**Hand-over note: loading robot for machining cells**

The customer is a specialist builder of machining cells who sells through dealers. He needs a loading robot that works from overhead, so the machine doors stay clear: an arm on a linear rail, six axes counting the rail, with a gripper. He takes 150 a year. It is a premium machine. Stoppages cost him more than the purchase price, but he does compare quotes.

**Handling**
- 70 kg at the tool flange, gripper included. The wrist must hold 294 N m about its first two axes and 160 N m about the last.
- Blanks up to 40 kg, held by a round spigot of 20 to 55 mm, with their centre of mass up to 100 mm beyond the finger ends.
- Tool face to ISO 9409-1, 100 mm circle, six M8.
- Return to a point within 0.1 mm.

**Movement**
- Reach at least 1.7 m from shoulder axis to wrist centre; rail travel at least 1.3 m.
- It serves racks above the rail and machines behind it: shoulder swing at least 230°, wrist bend 220°, both wrist rolls 160° each way with hoses on.
- 2 m/s on the rail, 120°/s at shoulder and elbow, 225°/s at the wrist.

**Site**
- At most 3.6 m long and 1,600 kg, hung between two columns. The column brackets will be made to our drawing.
- 400 V three-phase, 2.5 kW on average; air at 6 bar.
- Coolant mist: IP54, with forearm and wrist to IP67.
- Fenced cell, separate control cabinet.
- A full-speed overrun on the rail or at the shoulder must not break the structure.
- Dealers' fitters must be able to change the wrist on site without opening the arm's gearing.

**Our shop**
We build machines in small series. Nothing much over a metre long fits our mill, and our boring head cannot cut the largest bearing seats.

## Design

**What 70 kg asks of each axis**

I number the axes J1 (rail) to J6 (flange). With the arm stretched level, the load gives J2 687 N × 1.9 m + 294 = 1,600 N m. I estimate the links at 230 kg with their centre 0.76 m out, which adds 1,715 N m. J2 must therefore hold about 3,300 N m. The same sum at J3 gives about 1,400 N m.

| Axis | Needed | Motor × ratio × efficiency | Rated |
|---|---|---|---|
| J2 | 3,300 N m | 30 × 153 × 0.85 | 3,900 N m |
| J3 | 1,400 N m | 12 × 152 × 0.85 | 1,550 N m |
| J4, J5 | 294 N m | 4.5 × 99 × 0.8 = 356, rated lower | 325 N m |
| J6 | 160 N m | 4.5 × 96 × 0.8, limited by its reducer | 250 N m |

J2 needs no balancer. J3 has only 150 N m to spare, so the castings from the elbow outward are aluminium A356. The base and upper arm are ductile iron.

**Over the rail and under it**

A gantry with a vertical ram is the plain alternative. A ram that dips 1.7 m needs as much room above the beam when raised, and it cannot reach behind the rail. I sling a jointed arm from the upright face of the carriage instead, with J2 parallel to the rail and 410 mm in front of that face. J2 works over 232°, so the arm passes above and below the beam. The upper arm is 870 mm long. The wrist centre lies 1,016 mm along the forearm, which is offset 170 mm from J3. Reach is 870 + √(1,016² + 170²) = 1,900 mm.

**A beam that resists twist**

The arm hangs well in front of the beam, so twist matters more than sag. An open section with the same wall loses: the closed box, 558.8 × 304.8 × 9.5 mm, is about 1,200 times stiffer in torsion (4A²t/s against st³/3). With 700 kg of carriage, arm and load at mid-span it sags about 0.03 mm.

**Straight rail seats without a long mill**

The beam is 3.23 m long and the carriage 1.36 m, so neither fits the mill. Screwing rails to raw strip would leave up to 1.5 mm of bow, and the guide blocks would bind. The seats are therefore moulded in steel-filled epoxy against a ground master. The beds are 6 mm thick on the beam and 3 mm on the carriage. They carry two bought size 55 rails, four blocks and a ground rack.

**Driving the carriage and catching it**

A 30-tooth, module 3 pinion turns at 424 rpm for 2 m/s, and through 7:1 the motor turns at 2,970 rpm against its limit of 3,100. Thrust is 30 × 7 × 0.85 / 0.045 = 3,970 N, rated at 3,900 N. The gearbox slides toward the rack to set 0.03 mm of backlash. A felt pinion greases the drive pinion.

An overrun brings 1,630 J with the rotor, or 2,070 J if the drive keeps pushing at its rated thrust. Two polyurethane buffers at each end take 2,400 J.

At J2 the stretched arm brings 1,170 J, the rotor 260 J and the falling weight 250 J, 1,680 J in all. A rubber buffer for that energy would need a long stroke out of the swing. I use a steel tube that folds 22 mm, takes 1,800 J and limits the force to 90 kN. It serves for one hit and is then renewed.

The buffers are enough only if the drives are cut first. At its peak of 9,500 N the rail drive would bring 1,630 + 9,500 × 0.112 = 2,690 J, and the shoulder drive would add over 300 J even at its rated torque. The amplifier therefore checks J1 and J2 against safe limits, apart from the motion program and with encoders rated for it. Past a limit it trips the stop circuit, which has to cut the drives within 40 ms. The limits lie 100 mm and 14° before the buffers, which is 50 ms at 2 m/s and 117 ms at 120°/s.

At the shoulder the brake must grip in that time too. Without it, about 3° of free fall toward the upper buffer would use up the tube's spare 120 J, and 14° bring about 560 J. The brake takes 50 × 153 × π/180 = 134 J a degree, so it must grip with 3.3° left, about 85 ms after the limit is passed. The controller's own limits lie 10 mm and 1° further in, which leaves 1,325 mm of travel and 232° of swing. After work on either drive the amplifier allows only slow movement until the zero is confirmed with a gauge pin.

**Three wrist motors at the elbow**

Putting the J5 and J6 motors in the wrist would save the long shafts. Two motors of 4.3 kg there cost J3 8.6 × 9.81 × 1.03 = 87 N m, over half its reserve. Their 90 mm frames are also wider than the 74 mm neck round which the wrist swings.

All three motors therefore sit on one plate behind the forearm and drive nested shafts through spur stages of 68:28, 61:35 and 55:41. The wheels grow toward the forearm, so each pinion passes the nearer wheels and meshes only with its own. Bevel pairs turn the drives in the wrist, and a spur train carries J6 past the J5 joint. The two long tubes float on splines, which lets the forearm grow as it warms and lets the wrist slide off.

**Reducers as joint bearings**

Each arm joint turns on the main bearings of a bought cycloidal reducer. Only J5 has a further support bearing, on the far side of its fork, which lines the fork up before the reducer's screws are tightened. Spigots centre the links and pins clock them. The reducers at J3 and J4 are hollow, for the harness and for the nested shafts.

**Keeping coolant out and cables alive**

O-rings close most reducer and motor faces, sealant closes the rest, and nitrile gaskets lie under the covers. Lip seals and one O-ring keep grease in the gear case and the wrist, and the forearm between them runs dry.

The supply comes over an energy chain to a panel on the base. The harness enters the upper arm on the J2 axis and passes through J3 in an acetal liner. At J3, 0.92 m of it is free to twist. Laid straight with the arm stretched, it turns 158° at most, or 172° a metre against a rating of 360°. The gripper's hoses run outside in a sleeve through two rings, with a slack bow behind the wrist.

**Holding the blank**

A bought three-jaw gripper gives 3,000 N a jaw and 25 mm of stroke. The fingers close to 14 mm and open to 64 mm. They are 42CrMo4, with hardened serrations. At their tip 3,000 N gives 3,000 × 92 / 1,323 = 209 MPa above the haunch.

The gripper weighs about 25 kg, which leaves 45 kg for the blank. A 40 kg blank 100 mm beyond the fingers loads J5 with 392 × 0.548 + 64 = 279 N m.

**Making 150 a year**

That number does not pay for dies, so the housings are sand castings moulded between cores and machined only at their joint faces, seats and holes. The base's 300 mm reducer seat is beyond the boring head and is jig-ground. The upper arm is 1,146 mm long; our shop must confirm that the mill takes it. Covers, panels and brackets are laser-cut where they are flat or folded, and cast where they are domed. Our own gears are hobbed from 16MnCr5 and case-hardened; the short shafts are turned from 42CrMo4 and ground, and the two long ones are sawn from tube. Motors, reducers, bevel gears, rails, rack with its pinion, and gripper are bought.

**Building and servicing**

1. Weld the beam, mould its seats, fit rack, rails and carriage.
2. Fit the rail drive and set its mesh, then add base, J2 drive and upper arm.
3. Build the elbow and hang it on the arm.
4. Build wrist, forearm and wrist drives as one bench unit and bolt it to the elbow.
5. Draw in the harness, close the covers, fit the gripper and zero each joint with gauge pins.

To change a wrist, the fitter takes off the tool's hoses and twelve M8 screws, then draws it off the splines. It keeps its own bearings, bevels and grease. With the new wrist on, J5 and J6 are zeroed again with the gauge pins.

**Check against the brief**

- Payload and wrist moments: J2 met by estimate, 3,300 of 3,900 N m; J6 met, 160 of 250 N m; J3 to J5 not shown. The reserve is about a tenth at J3, where it rests on estimated masses, and somewhat less at J4 and J5, which also carry the wrist's own parts. These masses must be summed before release, and any drive that falls short made stronger.
- Blank: mass, size and moment met, 45 kg available, 14 to 64 mm, 279 of 294 N m. The grip is not shown: a level blank tilts in the fingers with 392 × 0.127 = 50 N m, and more when the arm brakes. The hold of 3,000 N a jaw against that must be worked out.
- Tool face: met, six M8 on 100 mm, 63 mm seat.
- Return within 0.1 mm: to be tested.
- Reach 1,900 mm (least 1,700) and travel 1,325 mm (least 1,300): met.
- Swing: met for each axis alone, shoulder 232°, wrist bend 250°, rolls 180° each way. The bare roll joints turn further; the hose sleeve sets this limit. Whether its slack serves both rolls and the bend at once has to be worked out.
- Speeds: the motors turn fast enough on every axis; J2 is closest, at 3,060 of 3,100 rpm. Raising the full load at that speed with the arm stretched level takes 3,300 × 2.09 / 0.85 = 8.1 kW from a 4.5 kW motor, so it is possible in short bursts at best and is to be tested. Likewise J3 needs 3.4 kW from 2.5 kW, J4 and J5 1.4 kW from 1.2 kW. The motors' torque curves must first show that they can, or larger motors are needed.
- Length 3,268 of 3,600 mm: met. Mass about 1,410 of 1,600 kg: met by estimate, to be weighed.
- Columns and cabinet: each end plate has six M16 threads; the bracket drawing is still to be made, and the cabinet is not in the model yet.
- 400 V and 6 bar: met. Average draw of 2.5 kW: to be tested.
- IP54 and IP67: to be tested.
- Overrun: the rail buffers take the energy, 2,400 J against 2,070 J, and the shoulder's tube by estimate, 1,800 J against 1,680 J, but only if the safe limits have cut the drives before. The shoulder's spare 120 J rest on estimated masses and are in doubt: centred 0.43 m beyond the wrist, the load alone brings 35 × (2.33 × 2.09)² = 830 of the 1,170 J. The links' share must be worked out, and a stronger tube fitted if the total passes 1,800 J. That the drives are cut within 40 ms, that the brake grips in time and that the structure survives the blow are to be tested.
- Wrist change: met.
- Stoppages: not shown; the lives of reducers, bearings and gears must be calculated for the buyer's cycle.
- Cost: not costed.

These weak spots stay open. After a hard J2 overrun the tube is scrap, and the arm must be slung before a brake is let off. A forgotten sling would bring the arm down on a fitter, so for moving it with the drives off each brake is let off only by a hold-to-run button on the cabinet, outside the fence and in sight of the arm. The sling then guides the arm, and nobody may be inside the fence. For work on their drives J2 and J3 must each have a bolted lock as well. That need is missed: the model has no such locks. Before release I have to work out the poses in which they hold, the moments they carry there, and lugs on the castings that stay clear of the forearm. J3 to J6 end where the controller stops them, not at hard stops; J3 must get such stops or a safe limit like J2's. The controller must also keep the forearm off base, carriage and beam, which takes away some combinations of shoulder and elbow. The first small bevel pair of J6 sees an estimated 920 MPa on its flanks at peak torque, so its life needs a test.

design.py (build123d, millimetres) builds the pieces and their assembly, and ends with product, the parts list, where each made piece names the folder of its shop programs. Its other words: bodies: what moves as one, the first standing still; joins: how the copies of a body hold; joints: a tree, each at 0 in the pose drawn; stops: copies that meet at the end of a range; couples: gears, screws, belts and cables; cables: drawn only; order: each copy with the way it comes from, and how far; show: about six seconds of the product at work; stands: false if it is held, hung or bolted down; mounted: what a wall, door or bench holds; yearly: how many are made in a year; spec: the ratings, loads, sizes and flows of such a product; drives: what moves each axis; tools: tool points with their payload. Part 1 of 5:

FILE: design.py
"""Six-axis top-loader robot, 70 kg, side-slung on its rail, with a three-jaw gripper."""
import math
from functools import cache
from typing import NamedTuple

from build123d import *


# ---------------------------------------------------------------- axes
J2_STAND = 410  # carriage face to J2
J2_HEIGHT = 748.8  # J2 above the fingertips
UPPER_ARM, ELBOW_OFFSET, FOREARM, WRIST_LENGTH = 870, 170, 1016, 175
POSE_J2, POSE_J3, POSE_J4, POSE_J5, POSE_J6 = -44, 27, 120, 1.5, 22
SPAN_J2, SPAN_J4, SPAN_J5, SPAN_J6 = 261, 720, 250, 720
MIDDLE_J2 = -2  # midway between the base's two flanks
LIMITS_J3 = (-222, 78)  # the controller's J2/J3 interference limits, over backward and folded: they keep forearm, hose guide and wrist off the shoulder

# Each link is drawn in its own frame. On the base x points down, y along the rail, z away from the carriage.
BASE = Plane((0, -J2_STAND, J2_HEIGHT), x_dir=(0, 0, -1), z_dir=(0, -1, 0)).location
RAIL = BASE * Pos(0, 0, -J2_STAND)
ARM = BASE * Rot(0, POSE_J2, 0)
ELBOW = ARM * Pos(0, 0, UPPER_ARM) * Rot(0, POSE_J3, 0)
GEARBOX = ELBOW * Pos(0, 0, ELBOW_OFFSET)
FORE = GEARBOX * Rot(POSE_J4, 0, 0)
WRIST = FORE * Pos(FOREARM, 0, 0)
FORK = WRIST * Rot(0, POSE_J5, 0)
HAND = FORK * Rot(POSE_J6, 0, 0)

# ---------------------------------------------------------------- standards
SHEET, PANEL, BRACKET = 3.04, 6.35, 6.35  # stock thicknesses
PLAY, WIDE_PLAY, PRESS, RUN = 0.04, 0.16, 0.02, 0.1  # off a spigot; off a large one in a milled seat; tight in a hub or seat; inside bought units
SNUG, SLIP, EASY = 0.01, 0.02, 0.1  # over a k5 journal; play of an outer ring or a keyed hub; over a milled bore for a motor's pilot
BACKLASH, FINE_BACKLASH = 0.1, 0.015  # off each tooth: of hobbed gears; of ground ones and of splines
SHIM = 0.46  # picked from sheet of 0.3 to 0.61 to set the mesh of a pair of mitres
DOWEL, GAUGE_PIN = 8, 6
# A spigot or a round dowel places a piece, and a diamond pin clocks it. Its play and its narrow lands let the two lie 0.18 nearer or further than drawn
DIAMOND_PLAY, DIAMOND_LANDS, DIAMOND_FLANK = 0.06, {8: 1.2, 12: 2, 16: 2.5}, 30  # the last in degrees
GASKET_SHEET, GASKET = 1, 0.8  # under the covers, as cut and as squeezed
CORD, GROOVE_WIDTH, GROOVE_DEPTH = 2, 2.7, 1.6  # O-rings on faces, squeezed 20%
SEAL_FIT = 0.08  # by which a lip seal's case is tight in its bore
BLEND = 3  # cast inside corners
LEAD, BREAK = 0.8, 0.5  # lead-in chamfers: of seats, of hubs
PITCH = {4: 0.7, 5: 0.8, 6: 1, 8: 1.25, 10: 1.5, 12: 1.75, 14: 2, 16: 2, 20: 2.5}
TAP_DRILL = {4: 3.3, 5: 4.2, 6: 5, 8: 6.8, 10: 8.5, 12: 10.2, 14: 12, 16: 14, 20: 17.5}
CLEARANCE = {4: 4.5, 5: 5.5, 6: 6.6, 8: 9, 10: 11, 12: 13.5, 14: 15.5, 16: 17.5, 20: 22}
HEAD = {4: (7, 3), 5: (8.5, 4), 6: (10, 5), 8: (13, 6), 10: (16, 8), 12: (18, 10), 14: (21, 12), 16: (24, 14), 20: (30, 17)}  # ISO 4762 head, key
COUNTERBORE = {6: 11, 8: 15, 10: 18, 14: 23, 16: 27, 20: 34}
POINT = 0.3  # a 118 degree drill's point, in diameters
ADD, CUT, KEEP = Mode.ADD, Mode.SUBTRACT, Mode.INTERSECT


# ---------------------------------------------------------------- features
def xyz(axis, along, spot=(0, 0)):
    """A point from its place along an axis and its two other coordinates, in the order x, y, z."""
    point = list(spot)
    point.insert("XYZ".index(axis), along)
    return Vector(point)


def across(axis, along):
    """The sketch plane across an axis."""
    return Plane(xyz(axis, along), x_dir=xyz(axis, 0, (1, 0)), z_dir=xyz(axis, -1 if axis == "Y" else 1))


def on(axis, along, spot=(0, 0), turn=0, way=1):
    """Places a round piece: its z along the axis (against it for way -1), turned about the axis."""
    return Plane(xyz(axis, along, spot), x_dir=xyz(axis, 0, polar(1, turn)), z_dir=xyz(axis, way)).location


def polar(radius, angle, centre=(0, 0)):
    return centre[0] + radius * math.cos(math.radians(angle)), centre[1] + radius * math.sin(math.radians(angle))


def circle_of(count, diameter, start=0, centre=(0, 0)):
    return [polar(diameter / 2, start + 360 * k / count, centre) for k in range(count)]


def arcs_of(middles, count, step, diameter):
    """Groups of holes on one circle."""
    return [polar(diameter / 2, middle + step * (k - (count - 1) / 2)) for middle in middles for k in range(count)]


def grid(us, vs):
    return [(u, v) for u in us for v in vs]


def both(half):
    """An outline or pattern from its half, mirrored in its first coordinate."""
    return [*half, *[(-u, v) for u, v in reversed(half) if u]]


def oblong(u0, u1, v0, v1):
    return [(u0, v0), (u1, v0), (u1, v1), (u0, v1)]


def outline(corners, radius=0, inset=0):
    """A polygon, moved in by inset, with rounded corners."""
    with BuildSketch(mode=Mode.PRIVATE) as sketch:
        area = sum(a[0] * b[1] - a[1] * b[0] for a, b in zip(corners, [*corners[1:], corners[0]]))
        Polygon(*(corners if area > 0 else corners[::-1]), align=None)
        if inset:
            offset(amount=-inset, kind=Kind.INTERSECTION)
        if radius:
            fillet(sketch.vertices(), radius)
    return sketch.sketch


def slab(axis, shape, start, end, mode=ADD, radius=0, inset=0, taper=0):
    """Extrudes a sketch, or a list of corners, along an axis."""
    sketch = outline(shape, radius, inset) if isinstance(shape, list) else shape
    extrude(across(axis, start) * sketch, abs(end - start), dir=xyz(axis, end - start).normalized(), taper=taper, mode=mode)


def barrel(axis, diameter, start, end, spots=((0, 0),), mode=ADD):
    with Locations(*[on(axis, (start + end) / 2, spot) for spot in spots]):
        Cylinder(diameter / 2, abs(end - start), mode=mode)


def spun(profile):
    """A solid of revolution about z from (diameter, z) corners."""
    with BuildPart(mode=Mode.PRIVATE) as body:
        revolve(Plane.XZ * outline([(d / 2, z) for d, z in profile]), Axis.Z)
    return body.part


def turned(axis, profile, spot=(0, 0), mode=ADD):
    add(on(axis, 0, spot) * spun(profile), mode=mode)


def steps(start, *lengths):
    """One side of a stepped profile: from start, each diameter to its end."""
    corners = []
    for diameter, end in lengths:
        corners += [(diameter, start), (diameter, end)]
        start = end
    return corners


def seat(axis, diameter, mouth, floor, spot=(0, 0)):
    """A bore with a lead-in at its mouth."""
    lead = math.copysign(LEAD, floor - mouth)
    turned(axis, [(0, mouth), (diameter + 2 * LEAD, mouth), (diameter, mouth + lead), (diameter, floor), (0, floor)], spot, CUT)


def blend(part, axis, along):
    """Rounds the foot of what stands on a flange."""
    flanges = [face for face in part.faces().filter_by(GeomType.PLANE) if abs(face.normal_at().dot(xyz(axis, 1))) > 0.999 and abs(face.center().dot(xyz(axis, 1)) - along) < 0.01]
    fillet([edge for face in flanges for wire in face.inner_wires() for edge in wire.edges()], BLEND)


def break_edges(part, axis, *alongs):
    """Chamfers the outline and the windows of a plate on these faces, before it is drilled."""
    chamfer([edge for along in alongs for edge in part.edges().filter_by_position(getattr(Axis, axis), along - 0.01, along + 0.01)], BREAK)


class Holes(NamedTuple):
    """Drilled holes from a face; with thread, tapped that deep."""

    places: list  # z points out of the face
    diameter: float
    depth: float  # of the full diameter
    thread: float = 0
    thread_depth: float = 0
    pitch: float = 0

    def cut(self):
        sizes = [(self.thread, -self.thread_depth)] * bool(self.thread) + [(self.diameter, -self.depth)] * (self.thread_depth < self.depth)
        with Locations(*self.places):
            add(spun([(0, 0), *steps(0, *sizes), (0, -self.depth - POINT * self.diameter * (self.thread_depth < self.depth))]), mode=CUT)

    def threads(self):
        return [{"male": False, "d": self.thread, "pitch": self.pitch, "from": tuple(at.position), "to": tuple((at * Pos(0, 0, -self.thread_depth)).position)} for at in self.places]


def tapped(places, size, depth, through=False, pitch=0):
    pitch = pitch or PITCH[size]
    drill = TAP_DRILL[size] if pitch == PITCH.get(size) else size - pitch
    return Holes(places, drill, depth if through else depth + 2 * pitch, size, depth, pitch)


def plug_holes(places, wall):
    """For the flush plugs of a grease room."""
    return tapped(places, PLUG, min(PLUG + 3, wall), True, PLUG_PITCH)._replace(depth=wall)


def spots_on(axis, along, spots, way=1):
    return [on(axis, along, spot, way=way) for spot in spots]


class Screws(NamedTuple):
    """A set of ISO 4762 cap screws; places lie on the tapped piece's face, z toward the heads."""

    places: list
    size: int
    length: int
    grip: float
    packing: float = 0  # a gasket or washer besides the grip
    thread: float = 0  # its depth, where a thin rim limits it

    def tapped(self, through=0):
        return tapped(self.places, self.size, through or self.thread or math.ceil(self.length - self.grip + 2 * PITCH[self.size]), bool(through))

    def clear(self):
        return Holes(self._replace(packing=0).heads(), CLEARANCE[self.size], self.grip)

    def heads(self):
        return [at * Pos(0, 0, self.grip + self.packing) for at in self.places]

    def moved(self, frame):
        return self._replace(places=[frame * at for at in self.places])

    def drill(self, counterbore=0):
        """The clearance holes, in the piece under the heads."""
        sizes = [(CLEARANCE[self.size], self.grip)] + ([(COUNTERBORE[self.size], self.grip + counterbore)] if counterbore else [])
        with Locations(*self.places):
            add(spun([(0, 0), *steps(0, *sizes), (0, self.grip + counterbore)]), mode=CUT)


class Pins(NamedTuple):
    """Dowels across a joint; places lie on the piece that they are pressed into, z pointing out of it."""

    places: list
    diameter: int = DOWEL
    length: int = 16
    sunk: int = 8
    diamond: bool = False

    def first(self):
        return self._replace(places=self.places[:1])

    def relieved(self, centre=(0, 0, 0)):
        """The last as a diamond pin, its x toward what places the piece: the first dowel, or a spigot about centre."""
        at = self.places[-1]
        way = Plane(at).to_local_coords(self.places[0].position if len(self.places) > 1 else Vector(centre))
        return self._replace(places=[at * Rot(0, 0, math.degrees(math.atan2(way.Y, way.X)))], diamond=True)

    def seats(self):
        return Holes(self.places, self.diameter, self.sunk + 1)

    def sockets(self, through=0):
        """The holes of the piece that is put on them."""
        return Holes([at * Rot(180, 0, 0) for at in self.places], self.diameter, through + 2 if through else self.length - self.sunk + 1)

    def moved(self, frame):
        return self._replace(places=[frame * at for at in self.places])


# Each joint has a reamed hole on either side. With the joint at its zero a gauge's pins enter both, and the controller takes the encoder's count
def gauge_holes(*places, depth=GAUGE_PIN):
    return Holes(list(places), GAUGE_PIN, depth)


class ORing(NamedTuple):
    """An O-ring in a face; the z of its place points out of the grooved piece."""

    place: Location
    bore: float

    def walls(self):
        return self.bore + CORD - GROOVE_WIDTH, self.bore + CORD + GROOVE_WIDTH

    def groove(self):
        add(self.place * spun(oblong(*self.walls(), -GROOVE_DEPTH, 0)), mode=CUT)

    def middle(self):
        return self.place * Pos(0, 0, -GROOVE_DEPTH / 2)


def gasket(axis, outside, opening, face, way, screws):
    with BuildPart() as sheet:
        slab(axis, outside, face, face + way * GASKET_SHEET)
        slab(axis, opening, face, face + way * GASKET_SHEET, CUT)
        screws.drill()
    return sheet.part


def keyway(bore, key, start, end):
    """A hub's keyway along +x; key is (width, height over the shaft)."""
    slab("Z", oblong(0, bore / 2 + key[1] + 0.3, -key[0] / 2, key[0] / 2), start, end, CUT)


def gear_outline(module, teeth, backlash=BACKLASH, over=1, under=1.25):
    """Involute teeth of 20 degrees, the first on +x; over and under are their heights from the pitch circle, in modules."""
    pitch = module * teeth / 2
    base, tip, root = pitch * math.cos(math.radians(20)), pitch + over * module, pitch - under * module
    foot = max(base, root)

    def half(radius):
        involute = lambda r: math.tan(angle := math.acos(min(base / r, 1))) - angle
        return math.degrees((math.pi * module / 2 - backlash) / (2 * pitch) + involute(pitch) - involute(radius))

    with BuildLine(mode=Mode.PRIVATE) as tooth:
        for side in (-1, 1):
            ThreePointArc(*[polar(r, side * half(r)) for r in (foot, (foot + tip) / 2, tip)])
            if foot > root:
                Line(polar(root, side * half(foot)), polar(foot, side * half(foot)))
        Line(polar(tip, -half(tip)), polar(tip, half(tip)))
        Line(polar(root, half(foot)), polar(root, 360 / teeth - half(foot)))
    flanks = Wire(tooth.edges()).order_edges()
    return Face(Wire([edge.rotate(Axis.Z, 360 * k / teeth) for k in range(teeth) for edge in flanks]))


class Gear(NamedTuple):
    """A keyed spur gear, its teeth from z = 0. An end washer and a screw clamp its hub against a shoulder."""

    module: float
    teeth: int
    width: float
    bore: float
    key: tuple
    hub: tuple  # diameter, length behind the teeth
    end: float  # the washer's face: in a recess if it is short of the width, on a nose if it is beyond
    recess: float = 0
    backlash: float = BACKLASH


def hub_bore(g, stock=0):
    """The bore with a lead-in at each end, less the stock that is ground out, and the washer's recess."""
    mouth, lead = g.bore + 2 * BREAK, BREAK + stock
    return [(mouth, -g.hub[1]), *steps(lead - g.hub[1], (g.bore - 2 * stock, g.end - lead)), (mouth, g.end), *steps(g.end, (g.recess, g.width)) * (g.end < g.width)]


def spur_gear(g):
    front = max(g.width, g.end)
    with BuildPart() as gear:
        slab("Z", gear_outline(g.module, g.teeth, g.backlash), 0, g.width)
        barrel("Z", g.hub[0], -g.hub[1], front)
        turned("Z", [(0, -g.hub[1]), *hub_bore(g), (0, front)], mode=CUT)
        keyway(g.bore, g.key, -g.hub[1], front)
    return gear.part


class Key(NamedTuple):
    """A parallel key on +x of a shaft along z."""

    width: float
    height: float
    length: float
    floor: float  # of its seat, from the axis
    middle: float

    def place(self):
        return Pos(self.floor, 0, self.middle)

    def cut(self):
        add(self.place() * make_key(self), mode=CUT)


def tip_circle(module, teeth):
    return module * (teeth + 2) - RUN


def hob(module, teeth, start, end, backlash=BACKLASH):
    """Cuts the gaps of a blank that lies along z."""
    with BuildSketch(mode=Mode.PRIVATE) as gaps:
        Circle(module * (teeth / 2 + 2))
        add(gear_outline(module, teeth, backlash), mode=CUT)
    slab("Z", gaps.sketch, start, end, CUT)


def entering(diameter, end, other, lead=BREAK):
    """A journal from the end with its lead-in to its other end; with a negative lead, a bore from its mouth."""
    return [(diameter - 2 * lead, end), *steps(end + math.copysign(lead, other - end), (diameter, other))]


def solid(profile):
    return [(0, profile[0][1]), *profile, (0, profile[-1][1])]


SPLINE_LENGTH, SPLINE_FLOAT = 14, 1
SPLINE_RELIEF, SPLINE_CLEAR = 4, 0.5  # the undercut in which the broach runs out and drops its chips: its width; by how much it and the mouth are wider than the gaps
UNDERCUT_END = SPLINE_LENGTH + SPLINE_RELIEF


class Coupling(NamedTuple):
    """A sliding involute spline along z: hobbed on a stub, beyond a groove in which the hob runs out, and broached in a socket."""

    module: float
    teeth: int
    groove: float
    run_out: float

    def teeth_from(self, start):
        return start + self.run_out, start + self.run_out + SPLINE_LENGTH

    def stub(self, start):
        first, last = self.teeth_from(start)
        return [*steps(start, (self.groove, first)), *entering(tip_circle(self.module, self.teeth), last, first)[::-1]]

    def hob(self, start):
        hob(self.module, self.teeth, *self.teeth_from(start), FINE_BACKLASH)

    def socket_from(self, start):
        """Where the socket's mouth lies on a stub. The stub's tip ends the float, against the far flank of the undercut."""
        return self.teeth_from(start)[1] + SPLINE_FLOAT - UNDERCUT_END

    def socket(self):
        return gear_outline(self.module, self.teeth, -FINE_BACKLASH, 1.25, 1)

    def mouth(self):
        """Also the diameter of the undercut."""
        return self.module * (self.teeth + 2.5) + SPLINE_CLEAR


def meshing(direction, wheel_teeth, pinion_teeth):
    """The turn of a pinion that stands in that direction from a wheel whose first tooth is at 0."""
    return direction + 180 + (180 + direction * wheel_teeth) / pinion_teeth


# ---------------------------------------------------------------- standard parts
@cache
def make_screw(size, length):
    head, key = HEAD[size]
    with BuildPart() as screw:
        turned("Z", [(0, -length), (0.85 * size, -length), (size, 0.075 * size - length), (size, 0), (head, 0), (head, 0.9 * size), (head - 0.2 * size, size), (0, size)])
        with BuildSketch(Plane.XY.offset(size)):
            RegularPolygon(key / 2, 6, major_radius=False)
        extrude(amount=-0.55 * size, mode=CUT)
    return screw.part


def make_set_screw(size, length):
    """Also a screw plug."""
    with BuildPart() as screw:
        turned("Z", [(0, -length), (0.7 * size, -length), (size, 0.15 * size - length), (size, 0), (0, 0)])
        with BuildSketch():
            RegularPolygon(size / 4, 6, major_radius=False)
        extrude(amount=-0.4 * size, mode=CUT)
    return screw.part


def make_ring(bore, outside, width):
    with BuildPart() as ring:
        barrel("Z", outside, 0, width)
        barrel("Z", bore, 0, width, mode=CUT)
    return ring.part


def ball_track(bore, outside, width, play=0):
    land, crest = bore + 0.32 * (outside - bore) + play, bore + 0.6 * (outside - bore) + play
    return steps(0, (land, width / 4 - play / 4), (crest, 3 * width / 4 + play / 4), (land, width))


def make_inner_ring(bore, outside, width):
    with BuildPart() as ring:
        turned("Z", [*ball_track(bore, outside, width), (bore, width), (bore, 0)])
    return ring.part


def make_outer_ring(bore, outside, width):
    with BuildPart() as ring:
        turned("Z", [*ball_track(bore, outside, width, RUN), (outside, width), (outside, 0)])
    return ring.part


def make_o_ring(bore):
    with BuildPart() as ring:
        Torus((bore + CORD) / 2, CORD / 2)
    return ring.part


class Circlip(NamedTuple):
    """DIN 472, for a bore."""

    thick: float
    width: float
    lug: float
    hole: float
    groove: float
    slot: float


def make_circlip(c):
    """Sprung into its groove."""
    radius, gap = c.groove / 2, 2.7 * c.hole
    eyes = [polar(radius - c.lug + c.hole, side * math.degrees((gap / 2 + c.hole) / (radius - c.lug + c.hole)) - 90) for side in (-1, 1)]
    with BuildPart() as clip:
        with BuildSketch():
            Circle(radius)
            with Locations((0, -0.2 * c.width)):
                Circle(radius - 0.8 * c.width, mode=CUT)
            with Locations(*eyes):
                Circle(c.hole)
                Circle(c.hole / 2, mode=CUT)
            Rectangle(gap, 2 * radius, align=(Align.CENTER, Align.MAX), mode=CUT)
        extrude(amount=c.thick)
    return clip.part


def make_lip_seal(shaft, bore, width):
    """Its open side, at z = width, faces the grease."""
    outside, wall = bore + SEAL_FIT, min(4, (bore - shaft) / 3)
    with BuildPart() as seal:
        turned("Z", [(outside, 0), (outside, width), (bore - wall, width), (bore - wall, 2), (shaft + wall + 1, 2), (shaft + wall + 1, width - 0.5), (shaft + 3, width - 0.5), (shaft - RUN, width - 2), (shaft + 3, 0)])
    return seal.part


def make_key(k):
    """DIN 6885 A; it lies along z, its floor on x = 0."""
    with BuildPart() as key:
        with BuildSketch(Plane.YZ):
            SlotOverall(k.length, k.width, rotation=90)
        extrude(amount=k.height)
    return key.part


def make_dowel(diameter, length):
    with BuildPart() as pin:
        barrel("Z", diameter, 0, length)
        chamfer(pin.edges().filter_by(GeomType.CIRCLE), diameter / 10)
    return pin.part


def diamond_profile(pins):
    """From the end of the p6 shank, which is pressed into an H7 hole, to the top of the head."""
    lead = pins.diameter / 10
    return [*entering(pins.diameter + PRESS, 0, pins.sunk, lead), *entering(pins.diameter - DIAMOND_PLAY, pins.length, pins.sunk, lead)[::-1]]


def diamond_flanks(pins):
    """They leave two lands of the head, so that it gives way along x."""
    slope = math.tan(math.radians(DIAMOND_FLANK))
    waist = (DIAMOND_LANDS[pins.diameter] + (pins.diameter - DIAMOND_PLAY) * slope) / 2
    return outline(both([(0, -waist / slope), (waist, 0), (0, waist / slope)]))


def make_diamond_pin(pins):
    with BuildPart() as pin:
        slab("Z", diamond_flanks(pins), pins.sunk, pins.length)
        barrel("Z", pins.diameter + PRESS, 0, pins.sunk)
        turned("Z", solid(diamond_profile(pins)), mode=KEEP)
    return pin.part


def make_fitting(thread, depth, flats, *sizes, bore=0, sockets=()):
    """A screw-in fitting: its thread, a hexagon 6 high, then steps of (diameter, height). Sockets are the spans in which a tube is pushed home."""
    with BuildPart() as fitting:
        barrel("Z", thread, -depth, 0)
        with BuildSketch():
            RegularPolygon(flats / 2, 6, major_radius=False)
        extrude(amount=6)
        turned("Z", [(0, 6), *steps(6, *sizes), (0, sizes[-1][1])])
        if bore:
            barrel("Z", bore, -depth, sizes[-1][1], mode=CUT)
        for start, end in sockets:
            barrel("Z", AIR_TUBE, start, end, mode=CUT)
    return fitting.part


SADDLE_BORE, SADDLE_CENTRE, SADDLE_WIDTH = 26, 16, 14
SADDLE_SCREWS = Screws(spots_on("Z", 0, [(-22, 0), (22, 0)]), 5, 12, 4)


def make_saddle():
    """It grips a bundle that runs along y."""
    half = SADDLE_WIDTH / 2
    with BuildPart() as saddle:
        slab("Y", oblong(-28, 28, 0, SADDLE_SCREWS.grip), -half, half)
        slab("Y", oblong(-SADDLE_CENTRE, SADDLE_CENTRE, 0, SADDLE_CENTRE), -half, half)
        barrel("Y", 2 * SADDLE_CENTRE, -half, half, [(0, SADDLE_CENTRE)])
        barrel("Y", SADDLE_BORE, -half, half, [(0, SADDLE_CENTRE)], CUT)
        SADDLE_SCREWS.drill()
    return saddle.part


BEARING_6902, BEARING_6807, BEARING_6808, BEARING_6812 = (15, 28, 7), (35, 47, 7), (40, 52, 7), (60, 78, 10)
JOURNAL_6902, JOURNAL_6807, JOURNAL_6808 = BEARING_6902[0] + SNUG, BEARING_6807[0] + PRESS, BEARING_6808[0] + PRESS  # k5; m5 and m5, for bearings with clearance C3
SEAT_6902, SEAT_6807, SEAT_6808 = (size[1] + SLIP for size in (BEARING_6902, BEARING_6807, BEARING_6808))  # H7: the outer rings slide in, so no press bears on the balls
SEAT_6812 = BEARING_6812[1] - PRESS  # N7
COLLAR_6902, RELIEF_6902 = 18, 24  # the shoulders of its inner and its outer ring
CLIP_28 = Circlip(1.2, 2.9, 4.8, 2, 29.4, 1.3)
END_WASHER = (5.5, 22, 3)  # bore, outside, thickness
NIPPLE = (6, 5.5, 7, (4, 7.5), (6.5, 10.5))  # DIN 71412 A
PLUG, PLUG_PITCH = 8, 1  # DIN 906, as long as it is thick
GLAND, POWER_LEAD, SIGNAL_LEAD = (20, 6, 24, (22, 20), (18, 25)), 13, 9
AIR_TUBE, AIR_BORE, INNER_SOCKET, OUTER_SOCKET = 8, 6, (-22, -8), (8, 22)  # the bulkhead fittings reach through their panels
AIR_COUPLING = (16, 22, 24, (18, 50), (26, 95), (20, 125), (26, 160))
AIR_UNION = (16, 22, 19, (15, 22))
PUSH_IN = (12, 6, 17, (14, 22))
ROUND_PLUG = (20, 6, 26, (24, 22), (28, 40), (18, 58))


# ---------------------------------------------------------------- servo motors, with brake and absolute encoder
class Connector(NamedTuple):
    """A keyed round plug, and how far its socket stands out."""

    thread: float
    diameter: float
    length: float
    reach: float


M23, M17, CONNECTOR_NUT = Connector(23, 28, 62, 28), Connector(17, 22, 45, 22), 8  # the last is the length of thread


class Outlet(NamedTuple):
    """A motor's socket. The z of its foot points out of the motor; with a height it is angled, and looks along x."""

    size: Connector
    foot: Location
    height: float = 0

    def mouth(self):
        return self.foot * (on("X", self.size.reach, (0, self.height)) if self.height else Pos(0, 0, self.size.reach))

    def tail(self):
        """Where the lead leaves its plug."""
        return self.mouth() * Pos(0, 0, self.size.length - CONNECTOR_NUT)

    def threads(self):
        return [{"male": True, "d": self.size.thread, "pitch": 1, "from": tuple(self.mouth().position), "to": tuple((self.mouth() * Pos(0, 0, -CONNECTOR_NUT)).position)}]


def motor_socket(outlet):
    size = outlet.size
    with BuildPart(mode=Mode.PRIVATE) as socket:
        if outlet.height:
            barrel("Z", size.thread + 3, -3, outlet.height + size.thread / 2 + 1)
            fillet(socket.edges().sort_by(Axis.Z)[-1], 0.3 * size.thread)
            barrel("X", size.thread, 0, size.reach, [(0, outlet.height)])
        else:
            barrel("Z", size.thread, -3, size.reach)
    return outlet.foot * socket.part


def make_motor_plug(size):
    """Coupling nut, body and gland; z = 0 is the socket's mouth."""
    end = size.length - CONNECTOR_NUT
    with BuildPart() as plug:
        turned("Z", solid(steps(-CONNECTOR_NUT, (size.diameter, 0.25 * end), (size.diameter - 3, 0.7 * end), (size.diameter - 5, end))))
        barrel("Z", size.thread, -CONNECTOR_NUT, 0, mode=CUT)
    return plug.part


class Motor(NamedTuple):
    frame: float
    flange: float
    length: float
    cap: float
    pilot: float
    bolt_circle: float
    screw: int
    shaft: float
    reach: float
    key: tuple  # width, height over the shaft
    end: tuple  # the screw in the shaft's end: size, length, grip
    outlets: tuple  # for power and brake; for the encoder

    def end_screw(self):
        return Screws(spots_on("Z", self.reach, [(0, 0)]), *self.end)

    def spots(self, centre=(0, 0)):
        return circle_of(4, self.bolt_circle, 45, centre)

    def sockets(self, on_cap):
        return [outlet for outlet in self.outlets if (outlet.foot.position.Z < -self.length) == on_cap]


# The big motor's sockets stand on its flank and look toward its flange. Those of J3 lie on its cap and look sideways, so that plugs and leads stay under the side cover
BIG_MOTOR = Motor(174, 18, 190, 48, 114.3, 200, 12, 35, 60, (10, 3), (8, 35, 20), (Outlet(M23, on("Y", -87, (0, -165), 90, -1), 20), Outlet(M17, on("Y", -85, (0, -201), 90, -1), 48)))  # J1 and J2
ELBOW_MOTOR = Motor(130, 12, 160, 38, 110, 145, 8, 24, 26, (8, 3), (8, 20, 5), tuple(Outlet(M17, on("Z", -177, (-8, y), way=-1), 15) for y in (47, -47)))
WRIST_MOTOR = Motor(90, 10, 128, 30, 80, 100, 6, 16, 40, (5, 2), (5, 16, 4), tuple(Outlet(M17, on("Z", -141, (x, 0), way=-1)) for x in (32, -32)))
MOTOR_PILOT, MOTOR_SHOULDER, MOTOR_COLLAR = 4, 5, 4  # from the flange: the pilot, the shaft's shoulder; by how much the shoulder is wider than the shaft


def octagon(width, diagonal):
    side = diagonal / math.sqrt(2) - width / 2
    return both([(side, -width / 2), (width / 2, -side), (width / 2, side), (side, width / 2)])


@cache
def make_motor_housing(m):
    with BuildPart() as housing:
        slab("Z", octagon(m.frame, m.bolt_circle + 2.2 * m.screw), -m.flange, 0)
        slab("Z", octagon(m.frame, m.frame - 4), -m.length, -m.flange)
        turned("Z", [(0, 0), *steps(0, (m.pilot - PLAY, MOTOR_PILOT - BREAK)), (m.pilot - PLAY - 2 * BREAK, MOTOR_PILOT), (0, MOTOR_PILOT)])
        barrel("Z", 0.86 * m.frame, 8 - m.length, -m.flange - 6, mode=CUT)
        turned("Z", [(0, -m.length), *steps(-m.length, (m.shaft + RUN, -m.length / 2), (m.shaft + MOTOR_COLLAR + RUN, MOTOR_PILOT)), (0, MOTOR_PILOT)], mode=CUT)
        barrel("Z", CLEARANCE[m.screw], -m.flange, 0, m.spots(), CUT)
        for outlet in m.sockets(False):
            add(motor_socket(outlet))
    return housing.part


@cache
def make_motor_stator(m):
    with BuildPart() as stator:
        turned("Z", [*steps(-0.72 * m.length, (0.78 * m.frame, -0.64 * m.length), (0.86 * m.frame, -0.28 * m.length), (0.78 * m.frame, -0.2 * m.length)), (0.5 * m.frame + 2, -0.2 * m.length), (0.5 * m.frame + 2, -0.72 * m.length)])
    return stator.part


@cache
def make_motor_brake(m):
    with BuildPart() as brake:
        barrel("Z", 0.7 * m.frame, 8 - m.length, -0.77 * m.length)
        barrel("Z", m.shaft + 2, 8 - m.length, -0.77 * m.length, mode=CUT)
        barrel("Z", 0.6 * m.frame + 2, -0.83 * m.length - 0.3, -0.8 * m.length + 0.3, mode=CUT)
    return brake.part


@cache
def make_motor_rotor(m):
    """Shaft with its key, magnet core, brake disc and encoder disc."""
    with BuildPart() as rotor:
        turned("Z", [(0, -m.length - 8), *steps(-m.length - 8, (0.35 * m.frame, -m.length - 5), (m.shaft, -0.83 * m.length), (0.6 * m.frame, -0.8 * m.length), (m.shaft, -0.64 * m.length),
                                                (0.5 * m.frame, -0.28 * m.length), (m.shaft + 8, -m.flange - 6 - RUN), (m.shaft + MOTOR_COLLAR, MOTOR_SHOULDER), (m.shaft, m.reach)), (0, m.reach)])
        slab("Z", oblong(m.shaft / 2 - 2, m.shaft / 2 + m.key[1], -m.key[0] / 2, m.key[0] / 2), MOTOR_SHOULDER + 6, m.reach - 2)
        m.end_screw().tapped().cut()
    return rotor.part


@cache
def make_motor_cap(m):
    """The red encoder cap, with its sockets and its four screws."""
    back = -m.length - 0.45 * m.cap
    with BuildPart() as cap:
        slab("Z", octagon(m.frame - 4, m.frame - 4), -m.length, back, radius=4, taper=6)
        slab("Z", octagon(0.5 * m.frame, 0.5 * m.frame), back, -m.length - 0.8 * m.cap, radius=3, taper=4)
        slab("Z", oblong(-0.17 * m.frame, 0.17 * m.frame, -0.1 * m.frame, 0.1 * m.frame), -m.length - 0.8 * m.cap, -m.length - m.cap, radius=3)
        for spot in circle_of(4, 0.9 * m.frame, 22.5):
            add(on("Z", back, spot) * make_ring(0.04 * m.frame, 0.055 * m.frame, 3), mode=CUT)
        for outlet in m.sockets(True):
            add(motor_socket(outlet))
        barrel("Z", 0.4 * m.frame, -m.length - 11, -m.length, mode=CUT)
    return cap.part


# ---------------------------------------------------------------- rail and carriage (z = 0 is the carriage's face)
BEAM_FROM, BEAM_TO = -815, 2415  # the beam's ends
BEAM_HEIGHT, BEAM_DEPTH, BEAM_WALL, BEAM_CORNER = 558.8, 304.8, 9.525, 19.05
CARRIAGE_FROM, CARRIAGE_TO, CARRIAGE_HALF = -530, 830, 270
RAIL_X, RAIL_LENGTH, RAIL_PITCH, RAIL_HOLES = 190, 3120, 120, 26  # profile rail, size 55; it is long enough for the buffers' whole stroke
RAIL_WIDTH, RAIL_HEIGHT, RAIL_SINK, GUIDE_HEIGHT = 53, 44, 20, 70
BLOCK_YS, BLOCK_ACROSS, BLOCK_ALONG, BLOCK_WIDTH, BLOCK_LENGTH, BLOCK_FLANGE = (-418, 712), 116, 95, 140, 124, 26
# Beam and carriage are too long for the mill, so their seats are not cut but moulded. The weldment is annealed and pressed straight within 1.5 mm, a ground master is levelled over it,
# and steel-filled epoxy fills the gap. The beds take up what is left of bow, twist and crown: 3.5 mm either way on the beam, 1.5 on the carriage. Their screws load them with 20 MPa at most
STRIP_BED, CARRIAGE_BED, RAIL_SEAT = 6, 3, 60  # mean thicknesses; the width under a rail
STRIP_THICK, UPPER_STRIP, LOWER_STRIP, UPPER_STRIP_X = 25.4, 152.4, 101.6, -164
DATUM_BAR, DATUM_HEIGHT, PLUG_WELD, PLUG_WELDS = (31.75, 12.7), 12, 14, 13  # the core of a shoulder in the upper bed: the rail rests on one flank, the rack backs on the other
# Two buffers take 2400 J in 112 mm; 700 kg at 2 m/s bring 1630 J with the rotor, and 2070 J if the drive goes on pushing
END_PLATE, END_PLATE_TOP, BUFFER, BUFFER_X, BUFFER_Z = 19.05, 30, (100, 150, 12), 52, -40
STRIKE_PLATE, STRIKE_OUTLINE = 12.7, both([(70, -90), (102, -60), (102, 10)])
CARRIAGE_SHEET, DECK_SHEET, DECK_THICK = 25.4, 9.53, 9.2  # both plates as cut; the deck as ground
DECK_RIB, RIB_START, DECK_BAR = 30, 124, 70  # the ribs' width; where the cross ribs begin; the bar under the base's middle feet
DECK_PADS, REDUCER_PAD, CLIP_PAD = ((-335, -250), (60, 145)), 220, oblong(-34, 44, -12, 12)  # under the corner feet, the gearbox and the saddles
CARRIAGE_WINDOW = oblong(-140, 140, -250, 0)
RACK_MODULE, RACK_TEETH, RACK_BAR, RACK_HOLES, RACK_HOLE_PITCH, RACK_HOLE_BACK, RACK_PIN_END = 3, 212, 29, 16, 125, 17, 32  # a catalogue rack, 29 square
J1_AXIS, J1_PINION_TEETH, J1_PINION_WIDTH, J1_PINION_HUB, J1_SHAFT, J1_KEY, J1_RATIO = (-52, 555), 30, 36, (70, 22), 40, (12, 3), 7
J1_PILOT, J1_MOTOR_FACE, PINION_WASHER = 130, 150, (17, 56, 8)
J1_SLOT = (134, 132)  # the gearbox slides in it toward the rack until 0.03 of backlash is left, and is then screwed tight
# A felt pinion runs in mesh with the drive pinion, which carries the grease to every flank that it uses; a tube feeds its hollow axle from a nipple in the carriage
FELT_TEETH, FELT_WIDTH, FELT_BORE, FELT_DIRECTION, FELT_PLAY = 24, 30, 12, 60, 0.3
FELT_STUD, GREASE_TUBE, GREASE_ELBOW, GREASE_REACH, GREASE_OUTLET, GREASE_SPOT = (10, 15), 6, (10, 6, 13, (11, 18)), 15, 16, (-40, 745)
LEAD_CLIPS = [Pos(x, y) * Rot(0, 0, turn) for x, y, turn in ((200, 280, 0), (197, 460, 10), (141, 598, 35))]
SHELF_X, SHELF_YS, SHELF_FOOT, SHELF_FRONT, SHELF_RISE, SHELF_END, SHELF_BEND = -365, (-460, -325), (-530, -310), 0, -48, -572, 11
CHAIN_Z, CHAIN_WIDTH, CHAIN_HIGH, CHAIN_RADIUS, CHAIN_END, CHAIN_FLOOR, CHAIN_TURN = -512, 100, 44, 150, 70, 10, 420
TRAY_WIDTH, TRAY_LEG, TRAY_WALL, TRAY_YS = 127, 76.2, 9.525, (150, 1350)

BEAM_MIDDLE = (BEAM_FROM + BEAM_TO) / 2
DECK = DECK_THICK + CARRIAGE_BED
CARRIAGE_BACK = DECK + CARRIAGE_SHEET
BLOCK_Z = -CARRIAGE_BACK - CARRIAGE_BED
RAIL_Z = BLOCK_Z - GUIDE_HEIGHT
STRIP_FACE = RAIL_Z - STRIP_BED
BEAM_FACE = STRIP_FACE - STRIP_THICK
BEAM_BACK = BEAM_FACE - BEAM_DEPTH
RACK_PITCH = math.pi * RACK_MODULE
RACK_LENGTH = RACK_TEETH * RACK_PITCH
RACK_X = J1_AXIS[0] - RACK_MODULE * J1_PINION_TEETH / 2
RACK = Pos(RACK_X, J1_AXIS[1] + 75 * RACK_PITCH, RAIL_Z)
J1_PINION_Z = RAIL_Z + 2
DATUM_XS = (RAIL_WIDTH / 2 - RAIL_X, RACK_X + RACK_MODULE - RACK_BAR)
DATUM_X = sum(DATUM_XS) / 2
FELT_AXIS, J1_GAUGE_SPOT = polar(RACK_MODULE * (J1_PINION_TEETH + FELT_TEETH) / 2, FELT_DIRECTION, J1_AXIS), (DATUM_X, 400)
FELT_DROP = -CARRIAGE_BACK - (J1_PINION_Z + 1 + FELT_WIDTH)
FELT_AXLE = on("Z", -CARRIAGE_BACK, FELT_AXIS, 90, -1)
FELT_PINION = on("Z", -CARRIAGE_BACK - FELT_DROP, FELT_AXIS, meshing(FELT_DIRECTION, J1_PINION_TEETH, FELT_TEETH), -1)
GREASE_FEED = on("Z", -CARRIAGE_BACK, GREASE_SPOT, -65, -1)
J1_RANGE = [BEAM_FROM + BUFFER[1] + STRIKE_PLATE - CARRIAGE_FROM, BEAM_TO - BUFFER[1] - STRIKE_PLATE - CARRIAGE_TO]
TRAY_X = SHELF_X + BRACKET + 2 * CHAIN_RADIUS + CHAIN_HIGH

RAIL_SCREWS = Screws(spots_on("Z", 0, [(0, RAIL_PITCH * (k - (RAIL_HOLES - 1) / 2)) for k in range(RAIL_HOLES)]), 14, 55, RAIL_HEIGHT - RAIL_SINK, STRIP_BED)
RAILS = [Pos(side * RAIL_X, BEAM_MIDDLE, RAIL_Z) for side in (-1, 1)]
RACK_SCREWS = Screws(spots_on("Z", 0, [(-RACK_HOLE_BACK, RACK_HOLE_PITCH * (k - (RACK_HOLES - 1) / 2)) for k in range(RACK_HOLES)]), 8, 40, 20, STRIP_BED)
RACK_PINS = Pins(spots_on("Z", 0, [(-RACK_HOLE_BACK, side * (RACK_LENGTH / 2 - RACK_PIN_END)) for side in (-1, 1)]), DOWEL, 45, 14)
BLOCK_SCREWS = Screws(spots_on("Z", 0, grid((-BLOCK_ACROSS / 2, BLOCK_ACROSS / 2), (-BLOCK_ALONG / 2, BLOCK_ALONG / 2))), 14, 50, CARRIAGE_SHEET + CARRIAGE_BED)
BLOCKS = [Pos(x, y, BLOCK_Z) for x, y in grid((-RAIL_X, RAIL_X), BLOCK_YS)]
BLOCK_PINS = Pins(spots_on("Z", -CARRIAGE_BACK, grid([BLOCK_WIDTH / 2 - RAIL_X + 6], BLOCK_YS), -1), 12, 32, 14)  # the upper blocks' datum flanks bear on them
J1_REDUCER_SCREWS = Screws(spots_on("Z", 0, circle_of(4, 185, 0, J1_AXIS)), 12, 45, 16)
J1_MOTOR_SCREWS = Screws(spots_on("Z", J1_MOTOR_FACE, BIG_MOTOR.spots(J1_AXIS)), 12, 35, BIG_MOTOR.flange)
J1_PINION_SCREW = Screws(spots_on("Z", J1_PINION_Z + 0.5, [J1_AXIS], -1), 16, 40, PINION_WASHER[2] + 0.5)
SHELF_SCREWS = Screws(spots_on("X", -CARRIAGE_HALF, [(y, -(CARRIAGE_BACK + DECK) / 2) for y in (-505, -418, -335)], -1), 8, 20, BRACKET)
CHAIN_ENDS = [Pos(SHELF_X + BRACKET + CHAIN_HIGH / 2, SHELF_YS[0] + 15, CHAIN_Z), Pos(TRAY_X - CHAIN_HIGH / 2, TRAY_YS[0] + 45, CHAIN_Z) * Rot(0, 180, 0)]
CHAIN_END_SCREWS = Screws(spots_on("X", -CHAIN_HIGH / 2, grid([CHAIN_END / 2], (-30, 30)), -1), 6, 16, BRACKET)
CHAIN_SCREWS = CHAIN_END_SCREWS.moved(CHAIN_ENDS[0])
TRAY_SCREWS = CHAIN_END_SCREWS.moved(CHAIN_ENDS[1])._replace(grip=TRAY_WALL)
BUFFER_HOLES = tapped(spots_on("Y", 0, grid((-BUFFER_X, BUFFER_X), [BUFFER_Z])), BUFFER[2], END_PLATE, True)
END_PLATES = [Pos(0, BEAM_FROM, 0), Pos(0, BEAM_TO, 0) * Rot(0, 0, 180)]
STRIKE_PLATES = [Pos(0, CARRIAGE_FROM, 0), Pos(0, CARRIAGE_TO, 0) * Rot(0, 0, 180)]
FOOT_THICK, FOOT_WASHER = 38, (21, 37, 3)
FEET = [*grid((-236, 236), (-303, 110)), (-125, 250), (125, 250)]
FOOT_SCREWS = Screws(spots_on("Z", 0, FEET), 20, 80, FOOT_THICK + FOOT_WASHER[2])
BASE_PINS = Pins(spots_on("Z", 0, grid([FEET[2][0]], (-270, 80))), 16, 55, 30)
SPARE_HOLES = tapped(spots_on("Z", -DECK, [*grid((0, 62), (745, 795)), (100, 795), (90, 656), (100, 372), (236, 202), (100, -512)]), 12, CARRIAGE_SHEET, True)
LEDGE_HOLES = tapped(spots_on("Z", -DECK, grid([220], (235, 440))), 6, 12)
RACK_NIPPLE = tapped(spots_on("Z", -DECK, [GREASE_SPOT]), 6, 8)._replace(depth=CARRIAGE_SHEET)
FELT_HOLES = [tapped([FELT_AXLE], FELT_STUD[0], CARRIAGE_SHEET, True), tapped([GREASE_FEED], GREASE_ELBOW[0], 8, pitch=1)]


def together(screws, frames):
    return screws._replace(places=[frame * at for frame in frames for at in screws.places])


def make_beam():
    section = oblong(-BEAM_HEIGHT / 2, BEAM_HEIGHT / 2, BEAM_BACK, BEAM_FACE)
    with BuildPart() as beam:
        slab("Y", section, BEAM_FROM, BEAM_TO, radius=BEAM_CORNER)
        slab("Y", section, BEAM_FROM, BEAM_TO, CUT, BEAM_CORNER - BEAM_WALL, BEAM_WALL)
        for holes in BEAM_HOLES:
            holes.cut()
    return beam.part


UNDER_BED = Pos(0, 0, -STRIP_BED)
RAIL_FIXINGS, RACK_FIXING, RACK_DOWELS = [RAIL_SCREWS.moved(UNDER_BED * at) for at in RAILS], RACK_SCREWS.moved(UNDER_BED * RACK), RACK_PINS.moved(UNDER_BED * RACK)
BEAM_HOLES = [screws_.moved(Pos(0, 0, -STRIP_THICK)).tapped(BEAM_WALL) for screws_ in RAIL_FIXINGS]  # tapped with the strips after welding; they vent the tube
UPPER_STRIP_HOLES = [RAIL_FIXINGS[0].tapped(STRIP_THICK), tapped(RACK_FIXING.places, RACK_FIXING.size, 20), RACK_DOWELS.seats()]
LOWER_STRIP_HOLES = [RAIL_FIXINGS[1].tapped(STRIP_THICK)]
STRIP_YS = (BEAM_MIDDLE - RAIL_LENGTH / 2, BEAM_MIDDLE + RAIL_LENGTH / 2)
DATUM_TOP = STRIP_FACE + DATUM_BAR[1]
DATUM_OUTLINE = oblong(DATUM_X - DATUM_BAR[0] / 2, DATUM_X + DATUM_BAR[0] / 2, *STRIP_YS)
DATUM_WELDS = Holes(spots_on("Z", DATUM_TOP, [(DATUM_X, BEAM_MIDDLE + 2 * RAIL_PITCH * (k - PLUG_WELDS // 2)) for k in range(PLUG_WELDS)]), PLUG_WELD, DATUM_BAR[1])

DATUM_GAUGE = gauge_holes(on("Z", DATUM_TOP, J1_GAUGE_SPOT))


def strip(x, width, holes):
    with BuildPart() as bar:
        slab("Z", oblong(x - width / 2, x + width / 2, *STRIP_YS), BEAM_FACE, STRIP_FACE)
        for group in holes:
            group.cut()
    return bar.part


def make_upper_strip():
    return strip(UPPER_STRIP_X, UPPER_STRIP, UPPER_STRIP_HOLES)


def make_lower_strip():
    return strip(RAIL_X, LOWER_STRIP, LOWER_STRIP_HOLES)


def make_datum_bar():
    with BuildPart() as bar:
        slab("Z", DATUM_OUTLINE, STRIP_FACE, DATUM_TOP)
        DATUM_WELDS.cut()
        DATUM_GAUGE.cut()
    return bar.part


def make_upper_bed():
    """The seats of upper rail and rack, and the shoulder between them. Waxed plugs in the strip's holes keep them open."""
    with BuildPart() as bed:
        slab("Z", oblong(DATUM_XS[0] - RAIL_SEAT, DATUM_XS[1] + RACK_BAR, *STRIP_YS), STRIP_FACE, RAIL_Z)
        slab("Z", oblong(*DATUM_XS, *STRIP_YS), RAIL_Z, RAIL_Z + DATUM_HEIGHT)
        slab("Z", DATUM_OUTLINE, STRIP_FACE, DATUM_TOP, CUT)
        RAIL_FIXINGS[0]._replace(grip=STRIP_BED).drill()
        RACK_FIXING._replace(places=RACK_FIXING.places + RACK_DOWELS.places, grip=STRIP_BED).drill()
        barrel("Z", 2 * GAUGE_PIN, DATUM_TOP, RAIL_Z + DATUM_HEIGHT, [J1_GAUGE_SPOT], CUT)
    return bed.part


def make_lower_bed():
    """Moulded with the upper one, under the same master. Its rail is set parallel to the upper rail with a dial gauge."""
    with BuildPart() as bed:
        slab("Z", oblong(RAIL_X - RAIL_SEAT / 2, RAIL_X + RAIL_SEAT / 2, *STRIP_YS), STRIP_FACE, RAIL_Z)
        RAIL_FIXINGS[1]._replace(grip=STRIP_BED).drill()
    return bed.part


END_OUTLINE = both([(BEAM_HEIGHT / 2 + 14, BEAM_BACK - 14), (BEAM_HEIGHT / 2 + 14, BEAM_FACE + 20), (BUFFER_X + 90, END_PLATE_TOP)])
END_BOLTS = grid((-200, 0, 200), (BEAM_BACK + 70, BEAM_FACE - 70))  # for the site's columns


def end_flat():
    return outline(END_OUTLINE, 20)


def make_end_plate():
    with BuildPart() as plate:
        slab("Y", end_flat(), -END_PLATE, 0)
        break_edges(plate, "Y", -END_PLATE, 0)
        BUFFER_HOLES.cut()
        END_THREADS.cut()
    return plate.part


END_THREADS = tapped(spots_on("Y", -END_PLATE, END_BOLTS, -1), 16, END_PLATE, True)


def make_strike_plate():
    with BuildPart() as plate:
        slab("Y", STRIKE_OUTLINE, -STRIKE_PLATE, 0, radius=6)
    return plate.part


def make_buffer(diameter, height, stud):
    with BuildPart() as buffer:
        barrel("Z", diameter, 0, height)
        fillet(buffer.edges().sort_by(Axis.Z)[-1], diameter / 10)
        barrel("Z", stud, -1.5 * stud, 0)
    return buffer.part


def rail_section(play):
    w, n, h = RAIL_WIDTH / 2 + play, 0.37 * RAIL_WIDTH + play, RAIL_HEIGHT
    return both([(w, 0), (w, 0.45 * h), (n, 0.58 * h), (n, 0.68 * h), (w, 0.8 * h), (w, h - 2 + play), (w - 2, h + play)])


def make_rail():
    with BuildPart() as rail:
        slab("Y", rail_section(0), -RAIL_LENGTH / 2, RAIL_LENGTH / 2)
        RAIL_SCREWS.drill(RAIL_SINK)
    return rail.part


def make_guide_block():
    with BuildPart() as block:
        slab("Y", both([(50, 13 - GUIDE_HEIGHT), (50, -BLOCK_FLANGE), (BLOCK_WIDTH / 2, -BLOCK_FLANGE), (BLOCK_WIDTH / 2, 0)]), -BLOCK_LENGTH / 2, BLOCK_LENGTH / 2)
        slab("Y", oblong(-48, 48, 13 - GUIDE_HEIGHT, -3), -86, 86)  # end caps and wipers
        turned("Y", [(0, 86), *steps(86, (9, 91), (4, 93), (6.5, 96)), (0, 96)], (0, -13))  # grease nipple
        slab("Y", [(x, z - GUIDE_HEIGHT) for x, z in rail_section(RUN / 2)], -86, 86, CUT)
        BLOCK_SCREWS.tapped(BLOCK_FLANGE).cut()
    return block.part


def make_rack():
    """The pitch line lies on x = 0, a gap at each end; straight teeth"""
    flank = math.tan(math.radians(20)) * RACK_MODULE
    half = RACK_PITCH / 4 + FINE_BACKLASH / 2
    gap = [(RACK_MODULE, -half - flank), (-1.25 * RACK_MODULE, -half + 1.25 * flank), (-1.25 * RACK_MODULE, half - 1.25 * flank), (RACK_MODULE, half + flank)]
    teeth = [(x, y + k * RACK_PITCH - RACK_LENGTH / 2) for k in range(RACK_TEETH + 1) for x, y in gap][2:-2]
    ends = [(x, side * RACK_LENGTH / 2) for x, side in ((gap[1][0], 1), (RACK_MODULE - RACK_BAR, 1), (RACK_MODULE - RACK_BAR, -1), (gap[1][0], -1))]
    with BuildPart() as rack:
        slab("Z", Face(Wire.make_polygon([*teeth, *ends])), 0, RACK_BAR)
        RACK_SCREWS.drill(RACK_BAR - RACK_SCREWS.grip)
        RACK_PINS.sockets(RACK_BAR).cut()
    return rack.part


CARRIAGE_OUTLINE = oblong(-CARRIAGE_HALF, CARRIAGE_HALF, CARRIAGE_FROM, CARRIAGE_TO)
UNDER_DECK = Pos(0, 0, -DECK)
CARRIAGE_HOLES = [FOOT_SCREWS.moved(UNDER_DECK).tapped(CARRIAGE_SHEET), J1_REDUCER_SCREWS.moved(UNDER_DECK).tapped(CARRIAGE_SHEET), SHELF_SCREWS.tapped(), SPARE_HOLES, LEDGE_HOLES, RACK_NIPPLE, *FELT_HOLES]
DECK_HOLES = [together(SADDLE_SCREWS, LEAD_CLIPS).tapped(DECK_THICK)]
DECK_REAMED = [BASE_PINS._replace(sunk=CARRIAGE_BACK).seats()]  # through both plates and the bed between them
CARRIAGE_REAMED = [*DECK_REAMED, BLOCK_PINS.seats(), gauge_holes(on("Z", -DECK, J1_GAUGE_SPOT), depth=CARRIAGE_SHEET + 1)]


def carriage_flat():
    with BuildSketch(mode=Mode.PRIVATE) as flat:
        add(outline(CARRIAGE_OUTLINE, 8))
        add(outline(CARRIAGE_WINDOW, 40), mode=CUT)
        with Locations(J1_AXIS):
            SlotOverall(*J1_SLOT, mode=CUT)
    return flat.sketch


def make_carriage():
    with BuildPart() as carriage:
        slab("Z", carriage_flat(), -CARRIAGE_BACK, -DECK)
        break_edges(carriage, "Z", -CARRIAGE_BACK, -DECK)
        together(BLOCK_SCREWS, BLOCKS).drill()
        for holes in (*CARRIAGE_HOLES, *CARRIAGE_REAMED):
            holes.cut()
    return carriage.part


def deck_flat():
    """A rib over each rail, three cross ribs over each block, and the pads."""
    half, feet_y = DECK_RIB / 2, FEET[-1][1]
    with BuildSketch(mode=Mode.PRIVATE) as flat:
        add(outline(oblong(RAIL_X - half, RAIL_X + half, CARRIAGE_FROM, CARRIAGE_TO)))
        for y, inward in zip(BLOCK_YS, (1, -1)):
            end = (CARRIAGE_FROM, CARRIAGE_TO)[inward < 0]
            add(outline(oblong(RIB_START, CARRIAGE_HALF, end, y - inward * (BLOCK_ALONG - half))))
            add(outline(oblong(RIB_START, CARRIAGE_HALF, y - half, y + half)))
            add(outline(oblong(RAIL_X, CARRIAGE_HALF, y + inward * BLOCK_ALONG - half, y + inward * BLOCK_ALONG + half)))
        for ys in DECK_PADS:
            add(outline(oblong(RAIL_X, CARRIAGE_HALF, *ys)))
        add(outline(oblong(0, RAIL_X, feet_y - DECK_BAR / 2, feet_y + DECK_BAR / 2)))
        mirror(about=Plane.YZ)
        with Locations(J1_AXIS):
            Circle(REDUCER_PAD / 2)
            Rectangle(RAIL_X + J1_AXIS[0], DECK_BAR, align=(Align.MAX, Align.CENTER))
            Circle(J1_SLOT[0] / 2 + 1, mode=CUT)
        with Locations(*LEAD_CLIPS):
            add(outline(CLIP_PAD))
        add(outline(CARRIAGE_OUTLINE, 8), mode=KEEP)
    return flat.sketch


def deck_layer(start, end, holes, broken=False):
    with BuildPart() as layer:
        slab("Z", deck_flat(), start, end)
        if broken:
            break_edges(layer, "Z", end)
        for screws_ in (FOOT_SCREWS, J1_REDUCER_SCREWS):
            screws_.moved(UNDER_DECK)._replace(grip=DECK).drill()
        for group in holes:
            group.cut()
    return layer.part


def make_carriage_deck():
    """The carriage's ribs and pads. It is not welded: the master holds it flat while its bed sets, and the screws of base and gearbox clamp it"""
    return deck_layer(-DECK_THICK, 0, [*DECK_HOLES, *DECK_REAMED], broken=True)


def make_deck_bed():
    return deck_layer(-DECK, -DECK_THICK, DECK_REAMED)


def make_block_bed():
    """The four are moulded on one surface plate, parallel to the deck."""
    with BuildPart() as bed:
        slab("Z", oblong(-BLOCK_WIDTH / 2, BLOCK_WIDTH / 2, -BLOCK_LENGTH / 2, BLOCK_LENGTH / 2), 0, CARRIAGE_BED)
        BLOCK_SCREWS.drill()
    return bed.part


def make_j1_reducer_case():
    face = J1_MOTOR_FACE
    with BuildPart() as case:
        turned("Z", [(0, -30), *steps(-30, (J1_PILOT - PLAY, 0), (215, J1_REDUCER_SCREWS.grip), (150, face - 22)), (0, face - 22)], J1_AXIS)
        slab("Z", [(J1_AXIS[0] + x, J1_AXIS[1] + y) for x, y in octagon(160, 226)], face - 22, face)
        turned("Z", [(0, -30), *steps(-30, (55 + RUN, 0), (120 + RUN, 60), (60, face - 8), (BIG_MOTOR.pilot, face)), (0, face)], J1_AXIS, CUT)
        J1_REDUCER_SCREWS.drill()
        J1_MOTOR_SCREWS.tapped(22).cut()
    return case.part


def make_j1_reducer_output():
    shoulder = J1_PINION_Z + J1_PINION_WIDTH + J1_PINION_HUB[1]
    with BuildPart() as shaft:
        turned("Z", [(0, J1_PINION_Z + 0.5), *steps(J1_PINION_Z + 0.5, (J1_SHAFT + PRESS, shoulder), (55, RUN), (120, 60 - RUN)), (30, 60 - RUN), (30, 30), (0, 30)])
        slab("Z", oblong(J1_SHAFT / 2 - 2, J1_SHAFT / 2 + J1_KEY[1], -J1_KEY[0] / 2, J1_KEY[0] / 2), J1_PINION_Z + 2, shoulder - 2)
        J1_SHAFT_THREAD.cut()
    return shaft.part


J1_SHAFT_THREAD = J1_PINION_SCREW.moved(Pos(-J1_AXIS[0], -J1_AXIS[1], 0)).tapped()


INPUT_SCREW = BIG_MOTOR.end_screw()


def input_sleeve(end, sun):
    """A reducer's input, keyed on the shaft of the big motor; z = 0 is the motor's face."""
    m = BIG_MOTOR
    with BuildPart() as sleeve:
        turned("Z", [(0, end), *steps(end, (sun, m.reach + 8), (52, 10)), (m.shaft, 10), (m.shaft, m.reach), (0, m.reach)])
        keyway(m.shaft, m.key, 10, m.reach)
        INPUT_SCREW.drill(end - m.reach - INPUT_SCREW.grip)
    return sleeve.part


def make_j1_reducer_input():
    return input_sleeve(118, 29)


J1_PINION = Gear(RACK_MODULE, J1_PINION_TEETH, J1_PINION_WIDTH, J1_SHAFT, J1_KEY, J1_PINION_HUB, J1_PINION_WIDTH, backlash=FINE_BACKLASH)


def make_j1_pinion():
    """Warmed, and drawn on by its end screw: the fit alone carries the peak torque, so the key does not hammer."""
    return spur_gear(J1_PINION)


def make_pinion_washer():
    return make_ring(*PINION_WASHER)


def make_felt_axle():
    """Hollow, with a push-in socket at its side; z = 0 is its seat."""
    end = FELT_DROP + FELT_WIDTH + FELT_PLAY
    with BuildPart() as axle:
        add(make_fitting(*FELT_STUD, 17, (16, FELT_DROP - FELT_PLAY), (FELT_BORE - RUN, end), (24, end + 3)))
        barrel("X", 11, 0, GREASE_OUTLET, [(0, GREASE_REACH)])
    return axle.part


def make_felt_pinion():
    with BuildPart() as pinion:
        slab("Z", gear_outline(RACK_MODULE, FELT_TEETH, FINE_BACKLASH), 0, FELT_WIDTH)
        barrel("Z", FELT_BORE, 0, FELT_WIDTH, mode=CUT)
    return pinion.part


def make_grease_elbow():
    with BuildPart() as elbow:
        add(make_fitting(*GREASE_ELBOW))
        barrel("X", 12, -6, GREASE_OUTLET, [(0, GREASE_REACH)])
    return elbow.part


def bent(axis, corners, radius, start, end):
    """Sheet of bracket thickness along a line through its middle, with inside bends of that radius."""
    with BuildSketch(mode=Mode.PRIVATE) as section:
        with BuildLine():
            FilletPolyline(*corners, radius=radius + BRACKET / 2)
        trace(line_width=BRACKET)
    for face in section.sketch.faces():
        slab(axis, face, start, end)
